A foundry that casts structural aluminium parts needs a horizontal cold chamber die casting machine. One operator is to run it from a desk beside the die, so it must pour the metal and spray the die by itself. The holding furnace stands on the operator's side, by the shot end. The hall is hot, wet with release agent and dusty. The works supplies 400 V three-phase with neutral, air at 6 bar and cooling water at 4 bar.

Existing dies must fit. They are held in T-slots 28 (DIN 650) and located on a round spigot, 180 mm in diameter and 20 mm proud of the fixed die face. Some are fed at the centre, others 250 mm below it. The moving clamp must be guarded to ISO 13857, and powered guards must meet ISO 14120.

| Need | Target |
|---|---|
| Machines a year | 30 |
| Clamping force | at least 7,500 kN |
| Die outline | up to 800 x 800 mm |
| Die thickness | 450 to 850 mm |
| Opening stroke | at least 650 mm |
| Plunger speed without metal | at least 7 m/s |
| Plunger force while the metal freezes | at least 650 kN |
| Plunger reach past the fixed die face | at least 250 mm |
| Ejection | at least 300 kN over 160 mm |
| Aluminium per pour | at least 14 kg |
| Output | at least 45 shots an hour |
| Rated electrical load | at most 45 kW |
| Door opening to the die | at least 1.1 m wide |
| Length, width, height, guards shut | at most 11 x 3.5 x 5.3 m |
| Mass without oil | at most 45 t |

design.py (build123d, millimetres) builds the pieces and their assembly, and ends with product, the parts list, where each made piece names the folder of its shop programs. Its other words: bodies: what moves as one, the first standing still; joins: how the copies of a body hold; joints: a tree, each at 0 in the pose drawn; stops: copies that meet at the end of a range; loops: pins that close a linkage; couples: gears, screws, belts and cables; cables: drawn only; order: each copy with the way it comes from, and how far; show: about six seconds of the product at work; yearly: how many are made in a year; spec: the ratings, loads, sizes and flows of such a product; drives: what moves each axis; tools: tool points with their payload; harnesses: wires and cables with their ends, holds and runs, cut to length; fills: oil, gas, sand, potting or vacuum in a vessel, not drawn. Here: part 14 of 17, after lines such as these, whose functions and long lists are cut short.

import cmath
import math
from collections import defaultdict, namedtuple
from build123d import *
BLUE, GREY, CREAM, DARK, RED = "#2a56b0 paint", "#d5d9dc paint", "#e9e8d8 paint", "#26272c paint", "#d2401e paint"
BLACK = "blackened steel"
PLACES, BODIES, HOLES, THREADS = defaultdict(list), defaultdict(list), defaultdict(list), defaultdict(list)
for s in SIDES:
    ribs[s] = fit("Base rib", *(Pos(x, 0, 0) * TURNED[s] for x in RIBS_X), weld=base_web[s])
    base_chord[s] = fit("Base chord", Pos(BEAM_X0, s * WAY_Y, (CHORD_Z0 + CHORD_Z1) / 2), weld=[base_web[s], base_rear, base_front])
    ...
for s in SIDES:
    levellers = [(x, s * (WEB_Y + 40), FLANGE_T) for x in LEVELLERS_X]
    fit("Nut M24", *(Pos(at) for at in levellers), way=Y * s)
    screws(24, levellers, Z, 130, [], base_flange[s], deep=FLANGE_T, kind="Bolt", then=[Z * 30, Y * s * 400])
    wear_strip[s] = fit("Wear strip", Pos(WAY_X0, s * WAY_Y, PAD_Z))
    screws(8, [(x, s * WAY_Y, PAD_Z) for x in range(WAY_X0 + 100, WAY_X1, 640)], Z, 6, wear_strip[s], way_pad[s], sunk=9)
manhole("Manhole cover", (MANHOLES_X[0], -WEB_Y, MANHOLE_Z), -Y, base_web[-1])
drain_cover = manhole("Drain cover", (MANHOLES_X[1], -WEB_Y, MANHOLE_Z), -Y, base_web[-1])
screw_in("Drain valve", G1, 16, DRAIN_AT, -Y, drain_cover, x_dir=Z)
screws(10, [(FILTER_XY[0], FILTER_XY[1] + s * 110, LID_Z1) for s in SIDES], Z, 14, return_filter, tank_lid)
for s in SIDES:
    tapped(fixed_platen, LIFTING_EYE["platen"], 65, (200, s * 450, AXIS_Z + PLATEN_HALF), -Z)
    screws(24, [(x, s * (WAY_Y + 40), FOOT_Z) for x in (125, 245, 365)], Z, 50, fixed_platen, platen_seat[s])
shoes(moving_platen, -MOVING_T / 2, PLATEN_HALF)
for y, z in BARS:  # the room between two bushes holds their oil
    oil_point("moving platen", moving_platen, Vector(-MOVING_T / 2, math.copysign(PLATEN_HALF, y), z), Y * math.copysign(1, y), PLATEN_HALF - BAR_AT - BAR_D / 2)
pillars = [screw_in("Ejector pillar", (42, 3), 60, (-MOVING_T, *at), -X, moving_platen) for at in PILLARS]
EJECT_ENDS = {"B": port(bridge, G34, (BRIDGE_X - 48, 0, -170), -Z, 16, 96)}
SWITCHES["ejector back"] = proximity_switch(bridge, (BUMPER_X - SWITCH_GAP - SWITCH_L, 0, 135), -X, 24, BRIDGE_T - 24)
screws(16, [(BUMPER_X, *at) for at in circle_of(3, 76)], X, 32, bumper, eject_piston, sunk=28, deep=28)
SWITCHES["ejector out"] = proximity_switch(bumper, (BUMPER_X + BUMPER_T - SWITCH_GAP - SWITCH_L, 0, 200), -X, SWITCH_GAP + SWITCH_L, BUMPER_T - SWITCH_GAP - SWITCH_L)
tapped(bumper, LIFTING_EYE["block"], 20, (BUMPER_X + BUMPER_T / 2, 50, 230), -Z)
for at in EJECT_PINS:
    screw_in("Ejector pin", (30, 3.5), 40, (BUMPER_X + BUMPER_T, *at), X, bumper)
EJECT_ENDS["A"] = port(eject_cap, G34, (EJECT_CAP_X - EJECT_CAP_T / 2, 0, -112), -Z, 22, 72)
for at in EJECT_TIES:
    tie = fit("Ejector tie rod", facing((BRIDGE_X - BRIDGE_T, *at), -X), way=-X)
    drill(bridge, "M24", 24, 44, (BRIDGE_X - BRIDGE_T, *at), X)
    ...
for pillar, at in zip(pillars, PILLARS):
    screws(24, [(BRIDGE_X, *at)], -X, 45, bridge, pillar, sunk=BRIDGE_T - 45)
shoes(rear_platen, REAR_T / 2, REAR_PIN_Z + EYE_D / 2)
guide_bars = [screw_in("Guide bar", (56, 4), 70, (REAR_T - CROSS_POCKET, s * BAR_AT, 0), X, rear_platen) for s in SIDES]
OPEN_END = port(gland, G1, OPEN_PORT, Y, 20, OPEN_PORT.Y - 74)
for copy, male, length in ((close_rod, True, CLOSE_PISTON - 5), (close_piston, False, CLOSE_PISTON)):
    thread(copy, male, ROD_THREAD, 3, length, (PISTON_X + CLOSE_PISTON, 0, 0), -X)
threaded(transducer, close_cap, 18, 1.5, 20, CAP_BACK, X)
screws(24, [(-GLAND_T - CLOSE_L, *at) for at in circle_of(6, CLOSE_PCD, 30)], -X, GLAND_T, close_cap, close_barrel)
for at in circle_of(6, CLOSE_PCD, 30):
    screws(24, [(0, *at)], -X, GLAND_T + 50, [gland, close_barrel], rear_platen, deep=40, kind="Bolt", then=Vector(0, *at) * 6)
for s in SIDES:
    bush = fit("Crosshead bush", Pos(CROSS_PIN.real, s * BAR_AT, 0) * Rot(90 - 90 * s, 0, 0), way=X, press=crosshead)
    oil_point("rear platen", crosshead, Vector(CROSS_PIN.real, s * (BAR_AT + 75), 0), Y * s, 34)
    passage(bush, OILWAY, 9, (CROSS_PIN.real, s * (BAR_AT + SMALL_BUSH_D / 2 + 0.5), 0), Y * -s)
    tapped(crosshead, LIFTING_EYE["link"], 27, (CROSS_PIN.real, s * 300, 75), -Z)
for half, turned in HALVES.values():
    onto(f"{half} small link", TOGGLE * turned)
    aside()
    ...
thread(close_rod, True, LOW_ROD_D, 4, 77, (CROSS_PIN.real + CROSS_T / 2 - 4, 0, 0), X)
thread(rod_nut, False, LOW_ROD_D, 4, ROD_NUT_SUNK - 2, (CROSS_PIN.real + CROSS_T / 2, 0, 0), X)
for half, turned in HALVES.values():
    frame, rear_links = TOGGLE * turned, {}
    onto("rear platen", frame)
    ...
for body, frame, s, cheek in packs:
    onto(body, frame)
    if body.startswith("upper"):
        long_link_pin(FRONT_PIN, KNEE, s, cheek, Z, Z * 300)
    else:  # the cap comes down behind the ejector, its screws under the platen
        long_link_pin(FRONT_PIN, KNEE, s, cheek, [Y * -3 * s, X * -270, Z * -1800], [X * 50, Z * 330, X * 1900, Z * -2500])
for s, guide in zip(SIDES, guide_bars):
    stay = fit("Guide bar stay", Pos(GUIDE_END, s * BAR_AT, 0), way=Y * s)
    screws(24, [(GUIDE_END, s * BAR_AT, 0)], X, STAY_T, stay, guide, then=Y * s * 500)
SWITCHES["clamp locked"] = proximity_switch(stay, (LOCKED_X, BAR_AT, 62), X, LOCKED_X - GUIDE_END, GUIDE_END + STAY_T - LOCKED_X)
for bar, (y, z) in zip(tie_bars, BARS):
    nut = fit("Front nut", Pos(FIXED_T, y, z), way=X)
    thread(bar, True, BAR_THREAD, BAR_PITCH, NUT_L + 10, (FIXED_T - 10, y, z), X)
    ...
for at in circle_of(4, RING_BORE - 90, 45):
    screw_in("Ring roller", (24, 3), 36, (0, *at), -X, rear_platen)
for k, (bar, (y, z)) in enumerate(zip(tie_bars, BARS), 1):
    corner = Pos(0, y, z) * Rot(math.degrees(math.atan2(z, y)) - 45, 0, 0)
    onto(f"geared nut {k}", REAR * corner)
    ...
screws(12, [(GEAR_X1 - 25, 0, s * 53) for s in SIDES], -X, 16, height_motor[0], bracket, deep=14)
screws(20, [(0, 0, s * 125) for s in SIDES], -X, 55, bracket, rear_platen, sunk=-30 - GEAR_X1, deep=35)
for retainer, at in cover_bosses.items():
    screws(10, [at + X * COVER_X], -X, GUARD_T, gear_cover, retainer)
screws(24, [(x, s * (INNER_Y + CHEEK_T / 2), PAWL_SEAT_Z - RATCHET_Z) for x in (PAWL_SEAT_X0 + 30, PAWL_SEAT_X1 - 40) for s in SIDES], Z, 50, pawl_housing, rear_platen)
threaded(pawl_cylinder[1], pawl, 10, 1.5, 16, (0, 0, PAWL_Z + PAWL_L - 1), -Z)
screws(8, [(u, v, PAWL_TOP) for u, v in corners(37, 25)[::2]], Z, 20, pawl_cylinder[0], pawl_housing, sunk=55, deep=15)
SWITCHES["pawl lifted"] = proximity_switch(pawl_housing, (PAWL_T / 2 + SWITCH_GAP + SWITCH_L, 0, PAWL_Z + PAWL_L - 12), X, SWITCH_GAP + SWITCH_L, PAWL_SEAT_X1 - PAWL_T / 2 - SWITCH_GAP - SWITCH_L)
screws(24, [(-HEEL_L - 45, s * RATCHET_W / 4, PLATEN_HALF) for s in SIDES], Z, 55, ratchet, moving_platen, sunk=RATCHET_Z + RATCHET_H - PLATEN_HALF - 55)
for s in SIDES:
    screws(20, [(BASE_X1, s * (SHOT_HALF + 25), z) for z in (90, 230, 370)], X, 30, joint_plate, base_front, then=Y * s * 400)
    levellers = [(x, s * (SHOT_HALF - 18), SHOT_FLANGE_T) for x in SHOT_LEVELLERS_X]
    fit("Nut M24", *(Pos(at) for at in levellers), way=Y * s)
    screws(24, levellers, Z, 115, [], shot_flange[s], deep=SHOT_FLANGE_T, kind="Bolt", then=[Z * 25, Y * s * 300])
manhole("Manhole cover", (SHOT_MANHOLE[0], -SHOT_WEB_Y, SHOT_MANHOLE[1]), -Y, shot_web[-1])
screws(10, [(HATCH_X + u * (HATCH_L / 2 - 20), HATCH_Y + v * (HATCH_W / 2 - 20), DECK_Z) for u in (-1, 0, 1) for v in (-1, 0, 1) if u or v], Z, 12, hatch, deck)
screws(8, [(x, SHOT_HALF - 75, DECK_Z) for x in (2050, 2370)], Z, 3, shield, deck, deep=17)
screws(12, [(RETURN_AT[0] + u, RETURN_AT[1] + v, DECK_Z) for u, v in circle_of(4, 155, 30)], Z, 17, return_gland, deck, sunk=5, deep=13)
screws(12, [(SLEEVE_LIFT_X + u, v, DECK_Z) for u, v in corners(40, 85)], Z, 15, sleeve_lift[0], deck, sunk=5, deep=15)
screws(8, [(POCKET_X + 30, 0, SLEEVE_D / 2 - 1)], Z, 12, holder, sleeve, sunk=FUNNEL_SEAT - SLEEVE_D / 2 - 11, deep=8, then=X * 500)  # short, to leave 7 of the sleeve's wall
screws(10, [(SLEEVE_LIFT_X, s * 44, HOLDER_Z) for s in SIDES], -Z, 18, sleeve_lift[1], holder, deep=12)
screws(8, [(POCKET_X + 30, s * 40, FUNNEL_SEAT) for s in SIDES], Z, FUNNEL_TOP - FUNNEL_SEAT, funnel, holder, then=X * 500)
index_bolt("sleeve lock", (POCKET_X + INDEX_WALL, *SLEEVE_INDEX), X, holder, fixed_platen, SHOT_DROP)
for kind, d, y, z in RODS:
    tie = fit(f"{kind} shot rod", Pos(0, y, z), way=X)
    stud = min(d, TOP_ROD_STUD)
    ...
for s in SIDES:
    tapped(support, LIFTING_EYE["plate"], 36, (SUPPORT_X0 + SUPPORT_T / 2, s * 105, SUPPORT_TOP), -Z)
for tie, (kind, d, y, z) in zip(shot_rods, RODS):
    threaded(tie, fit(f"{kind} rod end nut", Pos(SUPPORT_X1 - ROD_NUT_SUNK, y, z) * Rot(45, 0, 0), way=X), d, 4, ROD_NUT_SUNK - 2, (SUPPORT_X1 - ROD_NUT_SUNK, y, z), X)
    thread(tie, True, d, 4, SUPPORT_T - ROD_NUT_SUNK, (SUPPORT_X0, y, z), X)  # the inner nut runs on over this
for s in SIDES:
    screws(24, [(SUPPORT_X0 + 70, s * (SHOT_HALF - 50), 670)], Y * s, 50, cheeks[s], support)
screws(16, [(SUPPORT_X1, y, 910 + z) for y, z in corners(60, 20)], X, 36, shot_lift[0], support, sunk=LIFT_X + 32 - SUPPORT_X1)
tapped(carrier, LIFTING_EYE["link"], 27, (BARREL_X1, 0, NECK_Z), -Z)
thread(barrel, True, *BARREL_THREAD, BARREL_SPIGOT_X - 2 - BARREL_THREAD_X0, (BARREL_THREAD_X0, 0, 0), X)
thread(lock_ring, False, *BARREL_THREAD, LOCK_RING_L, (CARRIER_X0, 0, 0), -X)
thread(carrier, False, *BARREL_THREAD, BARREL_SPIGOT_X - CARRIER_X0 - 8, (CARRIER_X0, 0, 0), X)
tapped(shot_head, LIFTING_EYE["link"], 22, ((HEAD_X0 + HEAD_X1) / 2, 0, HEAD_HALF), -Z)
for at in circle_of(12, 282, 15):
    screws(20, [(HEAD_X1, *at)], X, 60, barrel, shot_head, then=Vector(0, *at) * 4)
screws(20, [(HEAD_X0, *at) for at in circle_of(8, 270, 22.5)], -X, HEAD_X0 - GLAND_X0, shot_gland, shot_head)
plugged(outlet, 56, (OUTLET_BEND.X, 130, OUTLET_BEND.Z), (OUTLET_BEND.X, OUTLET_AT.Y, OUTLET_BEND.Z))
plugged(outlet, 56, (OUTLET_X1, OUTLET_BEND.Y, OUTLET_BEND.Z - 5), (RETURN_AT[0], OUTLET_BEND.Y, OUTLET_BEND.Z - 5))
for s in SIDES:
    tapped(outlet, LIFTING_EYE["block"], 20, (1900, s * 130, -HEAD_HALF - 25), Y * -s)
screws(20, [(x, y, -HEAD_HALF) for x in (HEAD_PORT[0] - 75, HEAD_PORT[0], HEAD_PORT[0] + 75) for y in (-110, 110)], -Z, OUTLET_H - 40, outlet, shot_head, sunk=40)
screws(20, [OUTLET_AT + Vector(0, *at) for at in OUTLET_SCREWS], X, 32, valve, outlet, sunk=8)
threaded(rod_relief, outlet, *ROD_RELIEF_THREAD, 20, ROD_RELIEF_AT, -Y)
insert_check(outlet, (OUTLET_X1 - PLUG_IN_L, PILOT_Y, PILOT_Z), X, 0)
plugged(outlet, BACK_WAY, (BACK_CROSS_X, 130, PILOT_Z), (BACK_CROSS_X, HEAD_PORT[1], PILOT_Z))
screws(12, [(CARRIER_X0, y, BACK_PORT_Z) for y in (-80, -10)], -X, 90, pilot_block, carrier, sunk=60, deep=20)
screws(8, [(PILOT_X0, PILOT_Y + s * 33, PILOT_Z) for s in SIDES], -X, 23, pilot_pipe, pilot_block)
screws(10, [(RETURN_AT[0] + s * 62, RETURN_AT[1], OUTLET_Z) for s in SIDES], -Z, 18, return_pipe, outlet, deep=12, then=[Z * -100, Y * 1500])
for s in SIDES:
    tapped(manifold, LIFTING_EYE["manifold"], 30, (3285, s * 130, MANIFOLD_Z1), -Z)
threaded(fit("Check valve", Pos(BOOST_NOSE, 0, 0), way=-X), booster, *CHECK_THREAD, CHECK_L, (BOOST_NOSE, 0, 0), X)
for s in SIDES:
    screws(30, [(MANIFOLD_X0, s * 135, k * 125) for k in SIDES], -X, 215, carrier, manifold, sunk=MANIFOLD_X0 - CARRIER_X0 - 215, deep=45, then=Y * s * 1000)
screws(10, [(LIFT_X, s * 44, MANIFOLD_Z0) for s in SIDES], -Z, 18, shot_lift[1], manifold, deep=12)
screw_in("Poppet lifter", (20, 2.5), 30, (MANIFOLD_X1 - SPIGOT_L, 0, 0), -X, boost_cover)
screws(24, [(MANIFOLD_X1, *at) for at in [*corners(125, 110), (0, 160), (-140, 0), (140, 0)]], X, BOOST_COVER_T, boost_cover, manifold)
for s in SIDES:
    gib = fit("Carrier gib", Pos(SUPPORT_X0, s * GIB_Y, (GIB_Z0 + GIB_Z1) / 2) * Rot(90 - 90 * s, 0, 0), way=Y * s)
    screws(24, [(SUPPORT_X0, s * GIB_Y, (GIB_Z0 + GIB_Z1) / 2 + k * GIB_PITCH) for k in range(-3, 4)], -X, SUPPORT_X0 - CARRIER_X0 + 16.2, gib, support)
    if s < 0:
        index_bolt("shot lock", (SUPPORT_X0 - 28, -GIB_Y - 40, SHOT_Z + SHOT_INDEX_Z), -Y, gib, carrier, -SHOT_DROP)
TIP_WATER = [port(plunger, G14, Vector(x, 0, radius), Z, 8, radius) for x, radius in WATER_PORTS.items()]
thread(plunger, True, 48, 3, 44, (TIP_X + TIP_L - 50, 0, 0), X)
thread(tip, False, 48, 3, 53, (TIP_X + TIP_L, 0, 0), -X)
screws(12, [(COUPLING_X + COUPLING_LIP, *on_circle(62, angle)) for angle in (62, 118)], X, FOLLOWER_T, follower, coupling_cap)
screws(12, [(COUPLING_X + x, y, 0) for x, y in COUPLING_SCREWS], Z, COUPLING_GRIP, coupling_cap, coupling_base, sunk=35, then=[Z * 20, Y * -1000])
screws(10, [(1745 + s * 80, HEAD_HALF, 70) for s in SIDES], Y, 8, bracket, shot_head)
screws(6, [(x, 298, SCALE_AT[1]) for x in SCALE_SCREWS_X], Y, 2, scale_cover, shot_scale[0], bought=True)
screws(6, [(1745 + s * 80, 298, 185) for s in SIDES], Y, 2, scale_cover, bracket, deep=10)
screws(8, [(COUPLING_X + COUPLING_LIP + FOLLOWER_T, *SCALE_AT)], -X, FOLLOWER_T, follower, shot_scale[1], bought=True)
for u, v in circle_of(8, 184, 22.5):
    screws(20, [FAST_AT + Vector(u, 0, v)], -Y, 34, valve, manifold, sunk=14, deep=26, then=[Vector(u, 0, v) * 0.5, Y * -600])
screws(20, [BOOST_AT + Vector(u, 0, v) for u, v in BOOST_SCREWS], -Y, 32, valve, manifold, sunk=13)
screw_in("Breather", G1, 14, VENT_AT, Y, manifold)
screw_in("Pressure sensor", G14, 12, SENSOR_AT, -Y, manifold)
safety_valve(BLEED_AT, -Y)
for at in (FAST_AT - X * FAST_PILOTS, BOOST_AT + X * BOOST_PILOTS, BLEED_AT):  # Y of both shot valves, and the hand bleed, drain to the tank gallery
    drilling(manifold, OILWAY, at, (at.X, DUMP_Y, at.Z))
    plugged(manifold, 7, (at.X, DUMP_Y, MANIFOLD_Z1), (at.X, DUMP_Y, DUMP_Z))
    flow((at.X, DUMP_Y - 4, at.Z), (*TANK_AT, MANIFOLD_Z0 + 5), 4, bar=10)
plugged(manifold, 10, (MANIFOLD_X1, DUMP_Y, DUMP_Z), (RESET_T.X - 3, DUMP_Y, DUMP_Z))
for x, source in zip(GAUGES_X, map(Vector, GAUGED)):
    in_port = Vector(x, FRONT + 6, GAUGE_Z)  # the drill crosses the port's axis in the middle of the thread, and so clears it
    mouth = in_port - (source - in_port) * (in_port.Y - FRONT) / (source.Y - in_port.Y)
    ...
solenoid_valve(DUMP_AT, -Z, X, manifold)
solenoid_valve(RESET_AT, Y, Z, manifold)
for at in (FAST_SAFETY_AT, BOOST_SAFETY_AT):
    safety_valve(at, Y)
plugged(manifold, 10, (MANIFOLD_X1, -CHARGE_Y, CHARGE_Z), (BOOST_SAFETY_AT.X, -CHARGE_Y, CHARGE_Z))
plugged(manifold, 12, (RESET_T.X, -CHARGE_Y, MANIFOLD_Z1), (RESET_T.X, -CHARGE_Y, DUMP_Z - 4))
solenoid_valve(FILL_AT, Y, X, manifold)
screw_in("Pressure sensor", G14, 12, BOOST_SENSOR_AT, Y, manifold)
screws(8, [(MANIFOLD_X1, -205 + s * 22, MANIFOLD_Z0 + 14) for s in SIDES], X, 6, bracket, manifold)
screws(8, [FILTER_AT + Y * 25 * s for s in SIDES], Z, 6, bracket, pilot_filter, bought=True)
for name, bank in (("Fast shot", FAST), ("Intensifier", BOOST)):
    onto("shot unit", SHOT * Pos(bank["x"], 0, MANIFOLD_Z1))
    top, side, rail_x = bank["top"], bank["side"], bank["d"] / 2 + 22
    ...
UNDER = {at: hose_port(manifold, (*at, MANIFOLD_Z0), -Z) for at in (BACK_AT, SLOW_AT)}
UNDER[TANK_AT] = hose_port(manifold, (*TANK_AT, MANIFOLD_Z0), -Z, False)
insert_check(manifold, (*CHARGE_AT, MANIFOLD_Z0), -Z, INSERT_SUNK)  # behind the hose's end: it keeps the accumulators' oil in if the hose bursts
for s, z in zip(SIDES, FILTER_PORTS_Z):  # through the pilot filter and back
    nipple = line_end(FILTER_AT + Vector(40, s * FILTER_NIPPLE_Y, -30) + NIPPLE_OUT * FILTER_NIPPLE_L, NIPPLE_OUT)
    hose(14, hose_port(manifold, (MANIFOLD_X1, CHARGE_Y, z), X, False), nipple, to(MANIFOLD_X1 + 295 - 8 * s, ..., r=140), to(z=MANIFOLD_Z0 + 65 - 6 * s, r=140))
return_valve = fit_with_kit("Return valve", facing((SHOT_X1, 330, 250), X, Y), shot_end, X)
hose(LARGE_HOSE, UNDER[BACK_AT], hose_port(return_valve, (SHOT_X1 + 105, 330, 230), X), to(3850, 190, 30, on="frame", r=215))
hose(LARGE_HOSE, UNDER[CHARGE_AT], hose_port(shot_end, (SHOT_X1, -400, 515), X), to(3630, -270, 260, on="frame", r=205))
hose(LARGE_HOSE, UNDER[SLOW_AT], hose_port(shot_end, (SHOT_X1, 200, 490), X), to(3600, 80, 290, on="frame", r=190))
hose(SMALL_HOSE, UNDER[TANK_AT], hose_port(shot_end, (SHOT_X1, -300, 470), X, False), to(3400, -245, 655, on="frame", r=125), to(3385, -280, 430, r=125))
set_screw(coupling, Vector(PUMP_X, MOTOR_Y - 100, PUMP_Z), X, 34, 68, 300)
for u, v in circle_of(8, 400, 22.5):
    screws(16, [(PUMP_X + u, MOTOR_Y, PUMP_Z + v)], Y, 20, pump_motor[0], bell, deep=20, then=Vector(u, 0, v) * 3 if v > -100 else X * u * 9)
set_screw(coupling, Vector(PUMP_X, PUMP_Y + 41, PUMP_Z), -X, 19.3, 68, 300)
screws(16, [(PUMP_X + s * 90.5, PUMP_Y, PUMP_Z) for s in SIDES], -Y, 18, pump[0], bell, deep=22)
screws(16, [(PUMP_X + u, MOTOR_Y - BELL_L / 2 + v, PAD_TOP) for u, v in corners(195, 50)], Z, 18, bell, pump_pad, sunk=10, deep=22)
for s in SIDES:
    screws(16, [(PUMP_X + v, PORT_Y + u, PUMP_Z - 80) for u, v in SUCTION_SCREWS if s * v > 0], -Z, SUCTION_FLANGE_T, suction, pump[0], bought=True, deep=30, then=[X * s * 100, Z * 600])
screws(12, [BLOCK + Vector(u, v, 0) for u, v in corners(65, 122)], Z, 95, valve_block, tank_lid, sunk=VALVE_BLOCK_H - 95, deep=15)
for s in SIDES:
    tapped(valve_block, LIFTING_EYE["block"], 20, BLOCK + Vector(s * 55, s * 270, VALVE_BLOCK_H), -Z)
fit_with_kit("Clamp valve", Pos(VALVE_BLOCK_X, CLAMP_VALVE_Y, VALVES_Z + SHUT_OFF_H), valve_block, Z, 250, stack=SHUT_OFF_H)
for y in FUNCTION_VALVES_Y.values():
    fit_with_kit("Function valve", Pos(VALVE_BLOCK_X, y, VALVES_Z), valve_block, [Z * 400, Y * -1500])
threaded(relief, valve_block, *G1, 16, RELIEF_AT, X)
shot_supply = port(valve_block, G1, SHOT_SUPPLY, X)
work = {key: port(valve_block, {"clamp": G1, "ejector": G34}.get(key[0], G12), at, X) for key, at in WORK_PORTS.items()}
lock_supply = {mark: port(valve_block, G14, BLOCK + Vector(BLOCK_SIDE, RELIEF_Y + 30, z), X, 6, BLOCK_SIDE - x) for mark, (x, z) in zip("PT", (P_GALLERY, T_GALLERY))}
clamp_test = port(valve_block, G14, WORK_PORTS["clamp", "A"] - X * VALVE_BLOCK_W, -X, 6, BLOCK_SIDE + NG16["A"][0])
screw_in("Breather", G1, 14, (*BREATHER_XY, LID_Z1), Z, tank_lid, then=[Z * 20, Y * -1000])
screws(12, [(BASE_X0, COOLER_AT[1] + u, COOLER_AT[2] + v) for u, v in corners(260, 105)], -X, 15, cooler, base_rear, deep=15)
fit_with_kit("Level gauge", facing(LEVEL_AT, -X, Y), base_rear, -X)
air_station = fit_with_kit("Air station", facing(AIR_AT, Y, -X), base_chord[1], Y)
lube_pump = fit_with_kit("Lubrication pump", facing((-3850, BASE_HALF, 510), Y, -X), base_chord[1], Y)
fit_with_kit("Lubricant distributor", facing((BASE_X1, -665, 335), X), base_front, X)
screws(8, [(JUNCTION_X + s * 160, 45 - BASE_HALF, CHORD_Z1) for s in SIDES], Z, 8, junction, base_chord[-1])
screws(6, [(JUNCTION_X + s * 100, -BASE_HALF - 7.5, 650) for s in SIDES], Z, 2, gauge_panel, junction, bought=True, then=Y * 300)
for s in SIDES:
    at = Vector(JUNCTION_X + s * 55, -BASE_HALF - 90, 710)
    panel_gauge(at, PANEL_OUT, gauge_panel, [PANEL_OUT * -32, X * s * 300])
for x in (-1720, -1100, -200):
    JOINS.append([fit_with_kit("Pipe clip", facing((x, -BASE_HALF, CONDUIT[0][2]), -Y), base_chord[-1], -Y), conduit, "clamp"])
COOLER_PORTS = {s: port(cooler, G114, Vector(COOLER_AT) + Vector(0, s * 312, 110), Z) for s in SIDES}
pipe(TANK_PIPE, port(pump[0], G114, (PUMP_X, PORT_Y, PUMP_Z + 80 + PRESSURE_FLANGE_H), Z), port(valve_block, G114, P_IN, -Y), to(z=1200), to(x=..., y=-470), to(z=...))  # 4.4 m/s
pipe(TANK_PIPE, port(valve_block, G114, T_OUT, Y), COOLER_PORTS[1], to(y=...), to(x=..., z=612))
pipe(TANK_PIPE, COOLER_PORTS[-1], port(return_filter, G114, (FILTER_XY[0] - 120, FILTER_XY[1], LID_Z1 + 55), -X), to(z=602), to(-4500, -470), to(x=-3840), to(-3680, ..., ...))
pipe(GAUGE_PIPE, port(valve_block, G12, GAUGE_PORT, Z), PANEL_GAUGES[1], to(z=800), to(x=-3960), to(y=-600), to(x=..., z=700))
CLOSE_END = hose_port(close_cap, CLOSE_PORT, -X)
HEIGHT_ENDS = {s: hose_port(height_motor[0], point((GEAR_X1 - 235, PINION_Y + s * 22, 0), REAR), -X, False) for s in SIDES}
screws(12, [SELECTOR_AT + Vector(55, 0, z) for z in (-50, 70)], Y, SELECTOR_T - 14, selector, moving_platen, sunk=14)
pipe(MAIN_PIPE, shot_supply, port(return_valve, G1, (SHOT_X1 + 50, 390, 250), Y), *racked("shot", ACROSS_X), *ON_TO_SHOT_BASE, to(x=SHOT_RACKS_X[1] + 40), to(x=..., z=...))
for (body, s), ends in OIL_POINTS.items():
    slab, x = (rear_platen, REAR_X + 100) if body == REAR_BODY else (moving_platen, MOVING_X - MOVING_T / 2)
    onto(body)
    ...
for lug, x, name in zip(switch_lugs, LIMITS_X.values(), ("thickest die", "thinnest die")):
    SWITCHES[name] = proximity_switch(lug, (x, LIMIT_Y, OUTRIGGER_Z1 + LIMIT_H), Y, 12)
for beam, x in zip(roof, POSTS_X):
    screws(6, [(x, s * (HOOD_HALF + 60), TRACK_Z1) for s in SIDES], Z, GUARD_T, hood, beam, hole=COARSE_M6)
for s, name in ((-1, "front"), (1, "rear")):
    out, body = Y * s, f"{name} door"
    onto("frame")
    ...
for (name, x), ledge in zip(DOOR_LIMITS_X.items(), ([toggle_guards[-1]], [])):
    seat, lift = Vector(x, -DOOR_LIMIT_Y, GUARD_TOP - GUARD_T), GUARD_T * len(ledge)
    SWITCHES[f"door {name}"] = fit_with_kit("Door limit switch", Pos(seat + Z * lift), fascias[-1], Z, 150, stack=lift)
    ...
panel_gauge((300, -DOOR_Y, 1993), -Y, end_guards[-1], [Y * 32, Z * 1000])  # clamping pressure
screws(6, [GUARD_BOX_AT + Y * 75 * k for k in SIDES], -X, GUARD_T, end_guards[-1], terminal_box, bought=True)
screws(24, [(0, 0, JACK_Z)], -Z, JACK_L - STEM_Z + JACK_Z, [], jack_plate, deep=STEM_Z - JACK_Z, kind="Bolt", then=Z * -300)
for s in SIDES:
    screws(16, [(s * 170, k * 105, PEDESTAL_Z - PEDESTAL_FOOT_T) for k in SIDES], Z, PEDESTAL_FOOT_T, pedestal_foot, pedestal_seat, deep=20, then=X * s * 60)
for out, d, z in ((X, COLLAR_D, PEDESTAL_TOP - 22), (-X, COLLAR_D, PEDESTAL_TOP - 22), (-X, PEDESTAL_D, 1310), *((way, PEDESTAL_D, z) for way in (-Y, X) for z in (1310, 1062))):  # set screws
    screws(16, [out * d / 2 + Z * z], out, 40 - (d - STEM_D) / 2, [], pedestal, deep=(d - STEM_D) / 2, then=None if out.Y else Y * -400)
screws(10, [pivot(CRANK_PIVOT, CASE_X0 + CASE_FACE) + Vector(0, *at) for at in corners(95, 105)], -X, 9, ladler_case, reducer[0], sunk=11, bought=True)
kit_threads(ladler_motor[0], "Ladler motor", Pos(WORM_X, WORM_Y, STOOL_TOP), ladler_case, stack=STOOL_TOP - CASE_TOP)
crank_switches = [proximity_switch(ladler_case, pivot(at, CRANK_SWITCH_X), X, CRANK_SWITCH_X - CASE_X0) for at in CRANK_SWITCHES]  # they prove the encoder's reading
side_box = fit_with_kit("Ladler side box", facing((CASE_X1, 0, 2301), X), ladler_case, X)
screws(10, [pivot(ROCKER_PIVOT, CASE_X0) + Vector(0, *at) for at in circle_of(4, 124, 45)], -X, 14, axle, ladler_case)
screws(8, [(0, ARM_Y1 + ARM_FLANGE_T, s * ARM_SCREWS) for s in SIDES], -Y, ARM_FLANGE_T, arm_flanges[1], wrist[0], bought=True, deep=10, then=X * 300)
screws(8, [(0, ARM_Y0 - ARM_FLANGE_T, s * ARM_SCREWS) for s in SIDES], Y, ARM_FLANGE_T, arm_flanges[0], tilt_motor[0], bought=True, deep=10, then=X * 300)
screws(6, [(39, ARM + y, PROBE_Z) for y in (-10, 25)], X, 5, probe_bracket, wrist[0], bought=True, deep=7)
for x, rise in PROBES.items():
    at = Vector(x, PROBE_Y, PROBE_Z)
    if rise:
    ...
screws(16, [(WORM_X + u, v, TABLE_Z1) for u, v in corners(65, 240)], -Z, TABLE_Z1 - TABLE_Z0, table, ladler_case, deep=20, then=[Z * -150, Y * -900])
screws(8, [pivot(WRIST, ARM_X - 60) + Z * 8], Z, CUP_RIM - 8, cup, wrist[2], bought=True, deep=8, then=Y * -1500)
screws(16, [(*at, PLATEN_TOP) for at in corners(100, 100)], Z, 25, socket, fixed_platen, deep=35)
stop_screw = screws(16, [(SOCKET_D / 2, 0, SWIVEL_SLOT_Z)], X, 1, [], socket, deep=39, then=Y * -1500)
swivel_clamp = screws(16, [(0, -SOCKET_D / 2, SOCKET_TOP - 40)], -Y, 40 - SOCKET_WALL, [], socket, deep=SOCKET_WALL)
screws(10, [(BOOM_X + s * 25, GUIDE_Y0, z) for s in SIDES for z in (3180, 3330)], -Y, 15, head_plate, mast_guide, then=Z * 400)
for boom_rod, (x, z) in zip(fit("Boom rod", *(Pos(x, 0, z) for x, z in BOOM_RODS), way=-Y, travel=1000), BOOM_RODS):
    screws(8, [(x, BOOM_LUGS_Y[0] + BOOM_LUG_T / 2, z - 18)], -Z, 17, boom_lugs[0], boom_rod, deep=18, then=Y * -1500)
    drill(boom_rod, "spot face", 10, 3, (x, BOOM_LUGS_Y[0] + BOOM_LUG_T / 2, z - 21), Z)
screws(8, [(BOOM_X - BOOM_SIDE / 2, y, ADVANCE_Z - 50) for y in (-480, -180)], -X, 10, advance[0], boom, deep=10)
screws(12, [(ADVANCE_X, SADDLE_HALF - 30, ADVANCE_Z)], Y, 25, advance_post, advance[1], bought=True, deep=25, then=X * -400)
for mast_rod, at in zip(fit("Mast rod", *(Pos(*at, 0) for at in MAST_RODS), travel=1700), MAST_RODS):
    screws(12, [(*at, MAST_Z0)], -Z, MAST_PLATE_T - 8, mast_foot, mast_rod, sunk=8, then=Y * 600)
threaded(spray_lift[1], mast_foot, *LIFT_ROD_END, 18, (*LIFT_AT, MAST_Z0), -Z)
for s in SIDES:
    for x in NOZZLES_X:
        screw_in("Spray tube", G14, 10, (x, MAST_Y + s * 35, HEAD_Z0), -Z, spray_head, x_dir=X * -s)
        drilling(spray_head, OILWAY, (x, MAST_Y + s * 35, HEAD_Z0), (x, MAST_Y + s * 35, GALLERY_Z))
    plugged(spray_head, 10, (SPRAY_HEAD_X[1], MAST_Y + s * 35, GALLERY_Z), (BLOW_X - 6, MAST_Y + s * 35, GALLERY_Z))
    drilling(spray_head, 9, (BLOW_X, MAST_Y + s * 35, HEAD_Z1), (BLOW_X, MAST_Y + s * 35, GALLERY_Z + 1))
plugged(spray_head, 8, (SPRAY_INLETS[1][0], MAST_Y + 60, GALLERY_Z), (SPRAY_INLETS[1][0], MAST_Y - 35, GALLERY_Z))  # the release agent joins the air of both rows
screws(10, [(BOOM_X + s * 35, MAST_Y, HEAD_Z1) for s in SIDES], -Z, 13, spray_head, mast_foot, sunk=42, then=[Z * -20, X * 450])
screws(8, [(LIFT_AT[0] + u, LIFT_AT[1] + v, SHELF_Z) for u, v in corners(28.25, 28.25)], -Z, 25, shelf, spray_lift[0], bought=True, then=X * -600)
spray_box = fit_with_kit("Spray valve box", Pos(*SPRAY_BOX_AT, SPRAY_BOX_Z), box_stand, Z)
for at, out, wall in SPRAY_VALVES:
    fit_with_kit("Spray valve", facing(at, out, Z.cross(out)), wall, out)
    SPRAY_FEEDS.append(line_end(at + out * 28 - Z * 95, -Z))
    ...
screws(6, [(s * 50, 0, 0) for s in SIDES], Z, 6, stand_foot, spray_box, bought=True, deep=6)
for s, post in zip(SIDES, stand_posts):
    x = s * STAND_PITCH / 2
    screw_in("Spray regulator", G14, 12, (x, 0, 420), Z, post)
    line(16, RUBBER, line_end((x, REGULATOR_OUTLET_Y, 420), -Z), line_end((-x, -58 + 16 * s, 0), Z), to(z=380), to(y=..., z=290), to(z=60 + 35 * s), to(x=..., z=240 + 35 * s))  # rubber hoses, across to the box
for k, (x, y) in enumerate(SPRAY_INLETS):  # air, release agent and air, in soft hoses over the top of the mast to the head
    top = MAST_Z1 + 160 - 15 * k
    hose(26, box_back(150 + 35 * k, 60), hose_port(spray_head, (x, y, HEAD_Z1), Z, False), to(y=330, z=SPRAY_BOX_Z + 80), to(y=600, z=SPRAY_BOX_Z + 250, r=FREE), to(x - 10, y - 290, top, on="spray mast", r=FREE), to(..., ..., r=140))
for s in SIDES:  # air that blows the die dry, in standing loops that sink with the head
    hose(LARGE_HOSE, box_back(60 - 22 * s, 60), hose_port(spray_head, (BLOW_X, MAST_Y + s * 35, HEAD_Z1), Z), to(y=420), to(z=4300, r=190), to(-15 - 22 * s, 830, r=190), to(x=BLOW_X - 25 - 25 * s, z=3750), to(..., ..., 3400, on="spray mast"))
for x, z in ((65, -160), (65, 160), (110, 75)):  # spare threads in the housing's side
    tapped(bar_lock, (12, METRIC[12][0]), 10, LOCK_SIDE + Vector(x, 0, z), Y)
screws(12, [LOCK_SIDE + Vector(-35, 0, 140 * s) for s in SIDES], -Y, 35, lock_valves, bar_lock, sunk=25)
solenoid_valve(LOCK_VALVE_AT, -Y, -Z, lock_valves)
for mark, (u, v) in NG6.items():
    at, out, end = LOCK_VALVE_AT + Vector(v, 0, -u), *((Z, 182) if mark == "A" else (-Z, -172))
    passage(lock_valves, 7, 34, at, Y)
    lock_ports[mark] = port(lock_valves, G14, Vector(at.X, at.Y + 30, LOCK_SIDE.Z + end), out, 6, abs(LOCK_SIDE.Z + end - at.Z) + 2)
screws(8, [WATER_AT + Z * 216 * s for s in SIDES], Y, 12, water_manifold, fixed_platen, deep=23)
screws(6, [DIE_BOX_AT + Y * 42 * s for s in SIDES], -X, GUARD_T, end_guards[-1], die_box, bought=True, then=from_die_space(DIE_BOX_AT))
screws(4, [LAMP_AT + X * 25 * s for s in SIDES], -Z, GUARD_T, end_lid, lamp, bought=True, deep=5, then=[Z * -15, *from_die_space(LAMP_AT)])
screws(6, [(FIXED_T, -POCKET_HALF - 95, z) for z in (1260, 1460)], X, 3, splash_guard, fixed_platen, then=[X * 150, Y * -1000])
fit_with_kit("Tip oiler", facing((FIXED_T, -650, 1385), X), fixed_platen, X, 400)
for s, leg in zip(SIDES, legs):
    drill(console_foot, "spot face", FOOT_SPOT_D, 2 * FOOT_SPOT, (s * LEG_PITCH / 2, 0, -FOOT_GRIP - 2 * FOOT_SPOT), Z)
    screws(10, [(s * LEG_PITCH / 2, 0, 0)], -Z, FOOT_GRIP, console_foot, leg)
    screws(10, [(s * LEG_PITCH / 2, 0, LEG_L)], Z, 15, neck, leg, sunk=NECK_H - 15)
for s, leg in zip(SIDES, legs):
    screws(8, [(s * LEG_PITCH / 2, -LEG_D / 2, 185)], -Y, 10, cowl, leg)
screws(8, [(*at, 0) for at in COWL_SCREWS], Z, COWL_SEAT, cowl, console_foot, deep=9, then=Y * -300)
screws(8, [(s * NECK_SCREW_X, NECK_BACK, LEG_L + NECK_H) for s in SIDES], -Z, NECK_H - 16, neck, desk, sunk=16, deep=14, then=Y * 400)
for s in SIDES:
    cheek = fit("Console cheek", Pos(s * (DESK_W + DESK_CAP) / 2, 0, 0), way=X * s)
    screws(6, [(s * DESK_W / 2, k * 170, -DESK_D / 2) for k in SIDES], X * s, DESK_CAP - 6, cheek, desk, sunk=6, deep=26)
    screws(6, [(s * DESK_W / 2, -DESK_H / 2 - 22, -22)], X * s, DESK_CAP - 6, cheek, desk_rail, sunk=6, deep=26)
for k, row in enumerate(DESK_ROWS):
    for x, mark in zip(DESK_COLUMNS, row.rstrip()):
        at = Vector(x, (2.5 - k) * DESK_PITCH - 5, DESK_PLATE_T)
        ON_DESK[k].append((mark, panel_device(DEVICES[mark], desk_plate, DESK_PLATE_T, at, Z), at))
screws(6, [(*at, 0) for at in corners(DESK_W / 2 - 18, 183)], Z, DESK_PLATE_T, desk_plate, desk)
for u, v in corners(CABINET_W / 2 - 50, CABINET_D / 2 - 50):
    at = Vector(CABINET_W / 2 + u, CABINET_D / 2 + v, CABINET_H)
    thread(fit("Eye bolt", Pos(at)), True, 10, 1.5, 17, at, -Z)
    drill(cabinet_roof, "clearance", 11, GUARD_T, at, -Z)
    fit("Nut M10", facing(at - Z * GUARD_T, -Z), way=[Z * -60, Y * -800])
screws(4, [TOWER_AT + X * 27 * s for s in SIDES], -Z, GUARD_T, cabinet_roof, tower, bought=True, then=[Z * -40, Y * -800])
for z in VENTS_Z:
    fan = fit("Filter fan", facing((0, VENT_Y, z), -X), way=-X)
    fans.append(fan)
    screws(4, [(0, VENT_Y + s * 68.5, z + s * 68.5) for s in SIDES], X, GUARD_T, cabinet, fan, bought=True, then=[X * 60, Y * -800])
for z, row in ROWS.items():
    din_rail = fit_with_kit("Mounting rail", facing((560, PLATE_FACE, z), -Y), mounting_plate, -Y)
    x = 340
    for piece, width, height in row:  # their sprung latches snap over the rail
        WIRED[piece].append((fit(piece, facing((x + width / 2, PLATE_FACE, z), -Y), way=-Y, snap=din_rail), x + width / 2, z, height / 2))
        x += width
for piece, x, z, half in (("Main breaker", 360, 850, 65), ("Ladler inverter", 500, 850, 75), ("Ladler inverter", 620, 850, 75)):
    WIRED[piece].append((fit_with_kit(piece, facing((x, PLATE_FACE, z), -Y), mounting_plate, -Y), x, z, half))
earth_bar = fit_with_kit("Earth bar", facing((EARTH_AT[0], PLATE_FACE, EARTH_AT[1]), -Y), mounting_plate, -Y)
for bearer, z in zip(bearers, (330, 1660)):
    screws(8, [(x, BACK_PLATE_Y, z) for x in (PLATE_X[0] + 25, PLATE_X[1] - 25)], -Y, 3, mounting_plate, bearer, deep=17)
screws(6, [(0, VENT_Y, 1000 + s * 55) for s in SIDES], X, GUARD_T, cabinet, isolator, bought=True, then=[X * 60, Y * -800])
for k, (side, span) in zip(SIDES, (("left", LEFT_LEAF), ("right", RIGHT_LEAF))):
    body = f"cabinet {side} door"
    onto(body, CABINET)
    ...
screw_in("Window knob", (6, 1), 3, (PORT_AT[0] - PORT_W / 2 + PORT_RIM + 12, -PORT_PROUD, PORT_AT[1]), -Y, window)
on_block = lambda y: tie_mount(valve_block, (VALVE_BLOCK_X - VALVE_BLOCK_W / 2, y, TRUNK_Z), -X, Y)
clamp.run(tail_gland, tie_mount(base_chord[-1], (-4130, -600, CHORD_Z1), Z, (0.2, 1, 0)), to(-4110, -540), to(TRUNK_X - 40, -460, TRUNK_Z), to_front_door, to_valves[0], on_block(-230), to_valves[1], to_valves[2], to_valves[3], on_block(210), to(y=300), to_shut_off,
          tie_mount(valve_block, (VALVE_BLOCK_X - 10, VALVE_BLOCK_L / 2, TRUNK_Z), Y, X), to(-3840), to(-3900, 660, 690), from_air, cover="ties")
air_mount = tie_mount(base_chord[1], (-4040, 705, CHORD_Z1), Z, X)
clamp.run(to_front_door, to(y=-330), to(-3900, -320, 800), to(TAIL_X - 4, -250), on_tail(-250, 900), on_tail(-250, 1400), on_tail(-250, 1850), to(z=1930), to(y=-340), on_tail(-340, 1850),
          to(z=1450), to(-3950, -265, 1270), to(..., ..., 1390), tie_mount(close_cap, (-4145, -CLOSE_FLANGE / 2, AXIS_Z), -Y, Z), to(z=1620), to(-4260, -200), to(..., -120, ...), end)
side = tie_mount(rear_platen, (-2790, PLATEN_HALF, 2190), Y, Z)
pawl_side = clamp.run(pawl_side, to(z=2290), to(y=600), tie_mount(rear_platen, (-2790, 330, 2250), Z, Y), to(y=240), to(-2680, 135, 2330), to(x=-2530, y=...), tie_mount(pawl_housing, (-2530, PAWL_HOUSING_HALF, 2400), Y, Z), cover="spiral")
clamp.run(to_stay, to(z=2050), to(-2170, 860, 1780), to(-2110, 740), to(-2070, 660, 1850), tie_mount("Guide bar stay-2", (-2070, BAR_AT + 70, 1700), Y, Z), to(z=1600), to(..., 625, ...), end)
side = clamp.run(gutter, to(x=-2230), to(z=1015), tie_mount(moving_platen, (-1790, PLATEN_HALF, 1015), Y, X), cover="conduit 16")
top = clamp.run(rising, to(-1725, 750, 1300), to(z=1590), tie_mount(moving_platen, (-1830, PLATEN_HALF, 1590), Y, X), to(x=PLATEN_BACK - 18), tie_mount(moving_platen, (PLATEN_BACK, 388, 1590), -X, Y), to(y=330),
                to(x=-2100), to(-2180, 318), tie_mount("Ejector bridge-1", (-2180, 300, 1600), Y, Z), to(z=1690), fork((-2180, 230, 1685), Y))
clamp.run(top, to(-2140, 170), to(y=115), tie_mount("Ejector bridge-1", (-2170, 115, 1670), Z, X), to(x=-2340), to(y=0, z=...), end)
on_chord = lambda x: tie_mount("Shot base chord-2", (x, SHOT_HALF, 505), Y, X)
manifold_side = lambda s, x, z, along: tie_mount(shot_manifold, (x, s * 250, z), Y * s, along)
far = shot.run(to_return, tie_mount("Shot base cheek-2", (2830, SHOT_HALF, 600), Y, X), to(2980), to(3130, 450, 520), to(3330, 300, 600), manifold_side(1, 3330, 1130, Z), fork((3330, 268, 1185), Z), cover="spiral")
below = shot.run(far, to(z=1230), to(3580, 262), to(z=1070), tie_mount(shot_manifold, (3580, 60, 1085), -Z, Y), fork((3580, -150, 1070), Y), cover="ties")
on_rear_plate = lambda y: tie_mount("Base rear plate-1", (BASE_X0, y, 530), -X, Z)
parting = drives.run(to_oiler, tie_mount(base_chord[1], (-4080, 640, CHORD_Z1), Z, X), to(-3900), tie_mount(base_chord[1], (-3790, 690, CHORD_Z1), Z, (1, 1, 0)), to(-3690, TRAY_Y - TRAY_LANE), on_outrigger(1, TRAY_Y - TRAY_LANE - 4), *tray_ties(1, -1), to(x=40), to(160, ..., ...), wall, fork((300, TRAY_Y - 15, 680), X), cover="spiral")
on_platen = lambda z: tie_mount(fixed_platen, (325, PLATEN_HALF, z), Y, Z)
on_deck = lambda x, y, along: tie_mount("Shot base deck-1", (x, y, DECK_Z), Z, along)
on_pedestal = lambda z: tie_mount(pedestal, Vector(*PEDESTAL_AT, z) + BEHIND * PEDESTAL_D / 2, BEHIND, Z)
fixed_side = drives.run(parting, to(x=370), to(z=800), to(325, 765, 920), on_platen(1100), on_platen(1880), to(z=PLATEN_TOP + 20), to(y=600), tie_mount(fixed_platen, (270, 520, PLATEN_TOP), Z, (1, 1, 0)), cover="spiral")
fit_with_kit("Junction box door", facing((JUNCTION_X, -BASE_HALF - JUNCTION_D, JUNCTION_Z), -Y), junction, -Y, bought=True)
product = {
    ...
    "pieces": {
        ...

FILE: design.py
        "Tank lid": {"folder": "tank_lid", "material": "mild steel S235", "finish": DARK, "threads": THREADS["Tank lid"]},
        "Way pad": {"folder": "way_pad", "material": "mild steel S235", "finish": DARK},
        "Platen seat": {"folder": "platen_seat", "material": "mild steel S235", "finish": DARK, "threads": THREADS["Platen seat"]},
        "Wear strip": {"folder": "wear_strip", "material": "steel C45", "finish": "steel"},
        "Long outrigger": {"folder": "long_outrigger", "material": "mild steel S235", "finish": DARK},
        "Switch lug": {"folder": "switch_lug", "material": "mild steel S235", "finish": DARK, "threads": THREADS["Switch lug"]},
        "Manhole cover": {"folder": "manhole_cover", "material": "mild steel S235", "finish": DARK},
        "Drain cover": {"folder": "drain_cover", "material": "mild steel S235", "finish": DARK, "threads": THREADS["Drain cover"]},
        "Cover gasket": {"folder": "cover_gasket", "material": "rubber NBR", "finish": "black rubber"},

        "Drip tray": {"folder": "drip_tray", "material": "steel DC01", "finish": BLUE},
        "Drain valve": {"bought": "ball valve G1 with hose tail, 25 bar", "material": "brass", "finish": "brass", "grams": 700, "threads": THREADS["Drain valve"]},
        "Fixed platen": {"folder": "fixed_platen", "material": "ductile iron GJS-600", "finish": GREY, "threads": THREADS["Fixed platen"]},
        "Moving platen": {"folder": "moving_platen", "material": "ductile iron GJS-600", "finish": GREY, "threads": THREADS["Moving platen"]},
        "Rear platen": {"folder": "rear_platen", "material": "ductile iron GJS-600", "finish": GREY, "threads": THREADS["Rear platen"]},
        "Platen shoe": {"folder": "platen_shoe", "material": "bronze CuSn12", "finish": "bronze"},
        "Shoe wedge": {"folder": "shoe_wedge", "material": "steel C45", "finish": "steel"},
        "Shoe keeper": {"folder": "shoe_keeper", "material": "structural steel S355", "finish": BLACK},
        "Tie bar": {"folder": "tie_bar", "material": "alloy steel 42CrMo4", "finish": "chrome", "threads": THREADS["Tie bar"]},
        "Tie bar bush": {"folder": "tie_bar_bush", "material": "bronze CuSn12", "finish": "bronze"},
        "Front nut": {"folder": "front_nut", "material": "alloy steel 42CrMo4", "finish": BLACK, "threads": THREADS["Front nut"]},
        "Nut cap": {"folder": "nut_cap", "material": "structural steel S355", "finish": BLACK},
        "Bar lock housing": {"folder": "bar_lock_housing", "material": "structural steel S355", "finish": GREY, "threads": THREADS["Bar lock housing"]},
        "Bar lock flange": {"folder": "bar_lock_flange", "material": "structural steel S355", "finish": GREY},
        "Bar draw stub": {"folder": "bar_draw_stub", "material": "alloy steel 42CrMo4", "finish": BLACK, "threads": THREADS["Bar draw stub"]},
        "Geared nut": {"folder": "geared_nut", "material": "alloy steel 42CrMo4", "finish": BLACK, "threads": THREADS["Geared nut"]},
        "Nut retainer": {"folder": "nut_retainer", "material": "ductile iron GJS-600", "finish": GREY},
        "Ring gear": {"folder": "ring_gear", "material": "steel C45", "finish": BLACK},
        "Ring roller": {"bought": "flanged track roller 90 x 80, stud M24", "material": "steel", "finish": "steel", "grams": 4600, "threads": THREADS["Ring roller"]},
        "Die height pinion": {"folder": "die_height_pinion", "material": "alloy steel 42CrMo4", "finish": BLACK},
        "Die height motor bracket": {"folder": "die_height_motor_bracket", "material": "structural steel S355", "finish": GREY},
        "Die height motor": {"bought": "orbital hydraulic motor 400 cm3, SAE A, 32 mm shaft", "material": "cast iron", "finish": DARK, "grams": 11000, "threads": THREADS["Die height motor"]},
        "Die height motor shaft": {"bought": "orbital hydraulic motor 400 cm3, SAE A, 32 mm shaft", "material": "steel", "finish": "steel", "grams": 900},
        "Rear link": {"folder": "rear_link", "material": "alloy steel 42CrMo4", "finish": GREY, "threads": THREADS["Rear link"]},
        "Long link": {"folder": "long_link", "material": "alloy steel 42CrMo4", "finish": GREY, "threads": THREADS["Long link"]},
        "Small link": {"folder": "small_link", "material": "alloy steel 42CrMo4", "finish": GREY},
        "Toggle bush": {"folder": "toggle_bush", "material": "case-hardening steel 20MnCr5", "finish": "steel"},
        "Horn bush": {"folder": "horn_bush", "material": "bronze CuSn12", "finish": "bronze"},
        "Toggle pin": {"folder": "toggle_pin", "material": "alloy steel 42CrMo4", "finish": "steel", "threads": THREADS["Toggle pin"]},
        "Pin cap": {"folder": "pin_cap", "material": "structural steel S355", "finish": BLACK},
        "Horn pin": {"folder": "horn_pin", "material": "alloy steel 42CrMo4", "finish": "steel", "threads": THREADS["Horn pin"]},
        "Crosshead pin": {"folder": "crosshead_pin", "material": "alloy steel 42CrMo4", "finish": "steel", "threads": THREADS["Crosshead pin"]},
        "Crosshead": {"folder": "crosshead", "material": "ductile iron GJS-600", "finish": GREY, "threads": THREADS["Crosshead"]},
        "Crosshead bush": {"folder": "crosshead_bush", "material": "bronze CuSn12", "finish": "bronze"},
        "Guide bar": {"folder": "guide_bar", "material": "steel C45", "finish": "chrome", "threads": THREADS["Guide bar"]},
        "Guide bar stay": {"folder": "guide_bar_stay", "material": "structural steel S355", "finish": GREY, "threads": THREADS["Guide bar stay"]},
        "Closing gland": {"folder": "closing_gland", "material": "ductile iron GJS-600", "finish": GREY, "threads": THREADS["Closing gland"]},
        "Closing barrel": {"folder": "closing_barrel", "material": "structural steel S355", "finish": GREY},
        "Closing cap": {"folder": "closing_cap", "material": "steel C45", "finish": GREY, "threads": THREADS["Closing cap"]},
        "Closing piston": {"folder": "closing_piston", "material": "ductile iron GJS-600", "finish": "steel", "threads": THREADS["Closing piston"]},
        "Closing piston seal": {"bought": "piston seal set 200 x 180 x 14, with two split guide rings", "material": "rubber PU", "finish": "blue rubber"},
        "Closing rod seal": {"bought": "rod seal set 120 x 140 x 14, with a split guide ring", "material": "rubber PU", "finish": "blue rubber"},
        "Set screw": {"bought": "ISO4026 M8x16", "finish": BLACK},
        "Proximity switch": {"bought": "inductive safety switch M18 x 1 with lock nut, 5 mm, two channels, 24 V", "material": "brass", "finish": "nickel", "grams": 70, "threads": THREADS["Proximity switch"]},
        "Screw plug": {"bought": "screw plug G1/2, DIN 908, with its seal", "material": "steel", "finish": "zinc steel", "grams": 45, "threads": THREADS["Screw plug"]},
        "Large screw plug": {"bought": "screw plug G2, DIN 908, with its seal", "material": "steel", "finish": "zinc steel", "grams": 480, "threads": THREADS["Large screw plug"]},
        "Tie bar wiper": {"bought": "wiper ring 185 x 197 x 8", "material": "rubber PU", "finish": "blue rubber"},
        "Rod wiper": {"bought": "wiper ring 120 x 132 x 8", "material": "rubber PU", "finish": "blue rubber"},
        "Face O-ring": {"bought": "ORING 90x3.5", "material": "rubber NBR", "finish": "black rubber"},
        "Port O-ring": {"bought": "ORING 20x2.5", "material": "rubber NBR", "finish": "black rubber"},
        "Ejector O-ring": {"bought": "O-ring 170 x 5 between two PTFE back-up rings, scarf cut, 400 bar", "material": "rubber NBR", "finish": "black rubber"},
        "Closing O-ring": {"bought": "O-ring 190 x 5 between two PTFE back-up rings, scarf cut, 400 bar", "material": "rubber NBR", "finish": "black rubber"},
        "Stroke transducer": {"bought": "magnetostrictive position transducer for cylinders, 700 stroke, M18 x 1.5, 350 bar, 24 V", "material": "stainless steel 304", "finish": "steel", "grams": 900, "threads": THREADS["Stroke transducer"]},
        "Transducer magnet": {"bought": "position magnet ring 33 x 13.5 x 8", "material": "PA6-GF30", "finish": "black plastic", "grams": 14},
        "Ejector piston seal": {"bought": "piston seal set 180 x 160 x 14, with two split guide rings", "material": "rubber PU", "finish": "blue rubber"},
        "Closing rod": {"folder": "closing_rod", "material": "alloy steel 42CrMo4", "finish": "chrome", "threads": THREADS["Closing rod"]},
        "Ejector pillar": {"folder": "ejector_pillar", "material": "steel C45", "finish": "chrome", "threads": THREADS["Ejector pillar"]},
        "Ejector bridge": {"folder": "ejector_bridge", "material": "structural steel S355", "finish": GREY, "threads": THREADS["Ejector bridge"]},
        "Ejector barrel": {"folder": "ejector_barrel", "material": "structural steel S355", "finish": GREY},
        "Ejector cap": {"folder": "ejector_cap", "material": "steel C45", "finish": GREY, "threads": THREADS["Ejector cap"]},
        "Ejector tie rod": {"folder": "ejector_tie_rod", "material": "alloy steel 42CrMo4", "finish": BLACK, "threads": THREADS["Ejector tie rod"]},
        "Ejector piston": {"folder": "ejector_piston", "material": "alloy steel 42CrMo4", "finish": "chrome"},
        "Bumper plate": {"folder": "bumper_plate", "material": "structural steel S355", "finish": GREY, "threads": THREADS["Bumper plate"]},
        "Bumper bush": {"folder": "bumper_bush", "material": "bronze CuSn12", "finish": "bronze"},
        "Ejector pin": {"folder": "ejector_pin", "material": "alloy steel 42CrMo4", "finish": "steel", "threads": THREADS["Ejector pin"]},
        "Ratchet bar": {"folder": "ratchet_bar", "material": "alloy steel 42CrMo4", "finish": BLACK},
        "Pawl housing": {"folder": "pawl_housing", "material": "ductile iron GJS-600", "finish": GREY, "threads": THREADS["Pawl housing"]},
        "Pawl": {"folder": "pawl", "material": "alloy steel 42CrMo4", "finish": "steel", "threads": THREADS["Pawl"]},
        "Pawl cylinder": {"bought": "compact air cylinder 50 x 25", "material": "aluminium", "finish": "aluminium", "grams": 600},
        "Pawl cylinder rod": {"bought": "compact air cylinder 50 x 25", "material": "steel", "finish": "chrome", "grams": 150, "threads": THREADS["Pawl cylinder rod"]},
        "Gear cover": {"folder": "gear_cover", "material": "steel DC01", "finish": BLUE},
        "Shot base joint plate": {"folder": "shot_base_joint_plate", "material": "mild steel S235", "finish": DARK},
        "Shot base end plate": {"folder": "shot_base_end_plate", "material": "mild steel S235", "finish": DARK, "threads": THREADS["Shot base end plate"]},
        "Shot base flange": {"folder": "shot_base_flange", "material": "mild steel S235", "finish": DARK},
        "Shot base web": {"folder": "shot_base_web", "material": "mild steel S235", "finish": DARK},
        "Far shot base web": {"folder": "far_shot_base_web", "material": "mild steel S235", "finish": DARK},
        "Shot base chord": {"folder": "shot_base_chord", "material": "mild steel S235", "finish": DARK},
        "Shot base floor": {"folder": "shot_base_floor", "material": "mild steel S235", "finish": DARK},
        "Shot base deck": {"folder": "shot_base_deck", "material": "mild steel S235", "finish": DARK},
        "Shot base rib": {"folder": "shot_base_rib", "material": "mild steel S235", "finish": DARK},
        "Lifting lug": {"folder": "lifting_lug", "material": "mild steel S235", "finish": DARK},
        "Shot base cheek": {"folder": "shot_base_cheek", "material": "mild steel S235", "finish": DARK},
        "Support saddle": {"folder": "support_saddle", "material": "mild steel S235", "finish": DARK},
        "Pedestal seat": {"folder": "pedestal_seat", "material": "mild steel S235", "finish": DARK},
        "Deck hatch": {"folder": "deck_hatch", "material": "mild steel S235", "finish": "#55585e paint"},
        "Hose shield": {"folder": "hose_shield", "material": "steel DC01", "finish": "#c2bfb0 paint"},
        "Return gland": {"folder": "return_gland", "material": "steel C45", "finish": "zinc steel"},
        "Return wiper": {"folder": "return_wiper", "material": "rubber NBR", "finish": "black rubber"},
        "Support plate": {"folder": "support_plate", "material": "ductile iron GJS-600", "finish": GREY, "threads": THREADS["Support plate"]},
        "Top shot rod": {"folder": "top_shot_rod", "material": "alloy steel 42CrMo4", "finish": GREY, "threads": THREADS["Top shot rod"]},
        "Low shot rod": {"folder": "low_shot_rod", "material": "alloy steel 42CrMo4", "finish": GREY, "threads": THREADS["Low shot rod"]},
        "Top rod nut": {"folder": "top_rod_nut", "material": "steel C45", "finish": BLACK, "threads": THREADS["Top rod nut"]},
        "Low rod nut": {"folder": "low_rod_nut", "material": "steel C45", "finish": BLACK, "threads": THREADS["Low rod nut"]},
        "Top rod end nut": {"folder": "top_rod_end_nut", "material": "steel C45", "finish": BLACK, "threads": THREADS["Top rod end nut"]},
        "Low rod end nut": {"folder": "low_rod_end_nut", "material": "steel C45", "finish": BLACK, "threads": THREADS["Low rod end nut"]},
        "Carrier gib": {"folder": "carrier_gib", "material": "steel C45", "finish": "#55585e paint", "threads": THREADS["Carrier gib"]},
        "Index bolt": {"bought": "sprung index bolt M42 x 2, hardened pin 25, with a rest for the drawn pin", "material": "steel", "finish": BLACK, "grams": 480, "threads": THREADS["Index bolt"]},
        "Index bolt pin": {"bought": "sprung index bolt M42 x 2, hardened pin 25, with a rest for the drawn pin", "material": "steel", "finish": "steel", "grams": 800},
        "Shot sleeve": {"folder": "shot_sleeve", "material": "tool steel H13", "finish": BLACK},
        "Sleeve holder": {"folder": "sleeve_holder", "material": "ductile iron GJS-600", "finish": BLACK, "threads": THREADS["Sleeve holder"]},
        "Pour funnel": {"folder": "pour_funnel", "material": "cast iron GJL-300", "finish": DARK},
        "Plunger tip": {"folder": "plunger_tip", "material": "beryllium copper", "finish": "copper", "threads": THREADS["Plunger tip"]},
        "Plunger rod": {"folder": "plunger_rod", "material": "alloy steel 42CrMo4", "finish": "#38333a paint", "threads": THREADS["Plunger rod"]},
        "Plunger water tube": {"folder": "plunger_water_tube", "material": "stainless steel 304", "finish": "steel"},
        "Coupling cap": {"folder": "coupling_cap", "material": "alloy steel 42CrMo4", "finish": BLACK},
        "Coupling base": {"folder": "coupling_base", "material": "alloy steel 42CrMo4", "finish": BLACK},
        "Thrust piece": {"folder": "thrust_piece", "material": "alloy steel 42CrMo4", "finish": BLACK},
        "Shot head": {"folder": "shot_head", "material": "steel C45", "finish": GREY, "threads": THREADS["Shot head"]},
        "Shot gland": {"folder": "shot_gland", "material": "ductile iron GJS-600", "finish": BLACK, "threads": THREADS["Shot gland"]},
        "Shot barrel": {"folder": "shot_barrel", "material": "alloy steel 42CrMo4", "finish": GREY, "threads": THREADS["Shot barrel"]},
        "Barrel lock ring": {"folder": "barrel_lock_ring", "material": "steel C45", "finish": BLACK, "threads": THREADS["Barrel lock ring"]},
        "Shot piston": {"folder": "shot_piston", "material": "alloy steel 42CrMo4", "finish": "chrome"},
        "Shot piston seal": {"bought": "piston seal set 160 x 140 x 14, with two split guide rings", "material": "rubber PU", "finish": "blue rubber"},
        "Shot rod seal": {"bought": "rod seal 100 x 120 x 14", "material": "rubber PU", "finish": "blue rubber"},
        "Shot O-ring": {"bought": "O-ring 150 x 5 between two PTFE back-up rings, scarf cut, 400 bar", "material": "rubber NBR", "finish": "black rubber"},
        "Neck O-ring": {"bought": "ORING 33x3.5", "material": "rubber FKM", "finish": "black rubber"},
        "Shot rod wiper": {"bought": "wiper ring 100 x 112 x 8", "material": "rubber PU", "finish": "blue rubber"},
        "Shot carrier": {"folder": "shot_carrier", "material": "alloy steel 42CrMo4", "finish": GREY, "threads": THREADS["Shot carrier"]},
        "Shot manifold": {"folder": "shot_manifold", "material": "steel C45", "finish": GREY, "threads": THREADS["Shot manifold"]},
        "Intensifier piston": {"folder": "intensifier_piston", "material": "alloy steel 42CrMo4", "finish": "chrome", "threads": THREADS["Intensifier piston"]},
        "Check valve": {"bought": "screw-in check valve M100 x 2, seat 80, lift 20, 420 bar, with its seal", "material": "steel", "finish": "steel", "grams": 1700, "threads": THREADS["Check valve"]},
        "Poppet lifter": {"folder": "poppet_lifter", "material": "alloy steel 42CrMo4", "finish": "steel", "threads": THREADS["Poppet lifter"]},
        "Intensifier cover": {"folder": "intensifier_cover", "material": "steel C45", "finish": GREY, "threads": THREADS["Intensifier cover"]},
        "Outlet block": {"folder": "outlet_block", "material": "steel C45", "finish": GREY, "threads": THREADS["Outlet block"]},
        "Return pipe": {"folder": "return_pipe", "material": "structural steel S355", "finish": "chrome"},
        "Pilot block": {"folder": "pilot_block", "material": "steel C45", "finish": GREY},
        "Pilot pipe": {"folder": "pilot_pipe", "material": "structural steel S355", "finish": GREY, "threads": THREADS["Pilot pipe"]},
        "Scale cover": {"folder": "scale_cover", "material": "steel DC01", "finish": BLUE},
        "Follower arm": {"folder": "follower_arm", "material": "aluminium 6061-T6", "finish": "aluminium"},
        "Shot transducer": {"bought": "magnetostrictive profile transducer, 800 stroke, 10 m/s, with guided slider and rod, 24 V", "material": "aluminium", "finish": "aluminium", "grams": 1400, "threads": THREADS["Shot transducer"]},
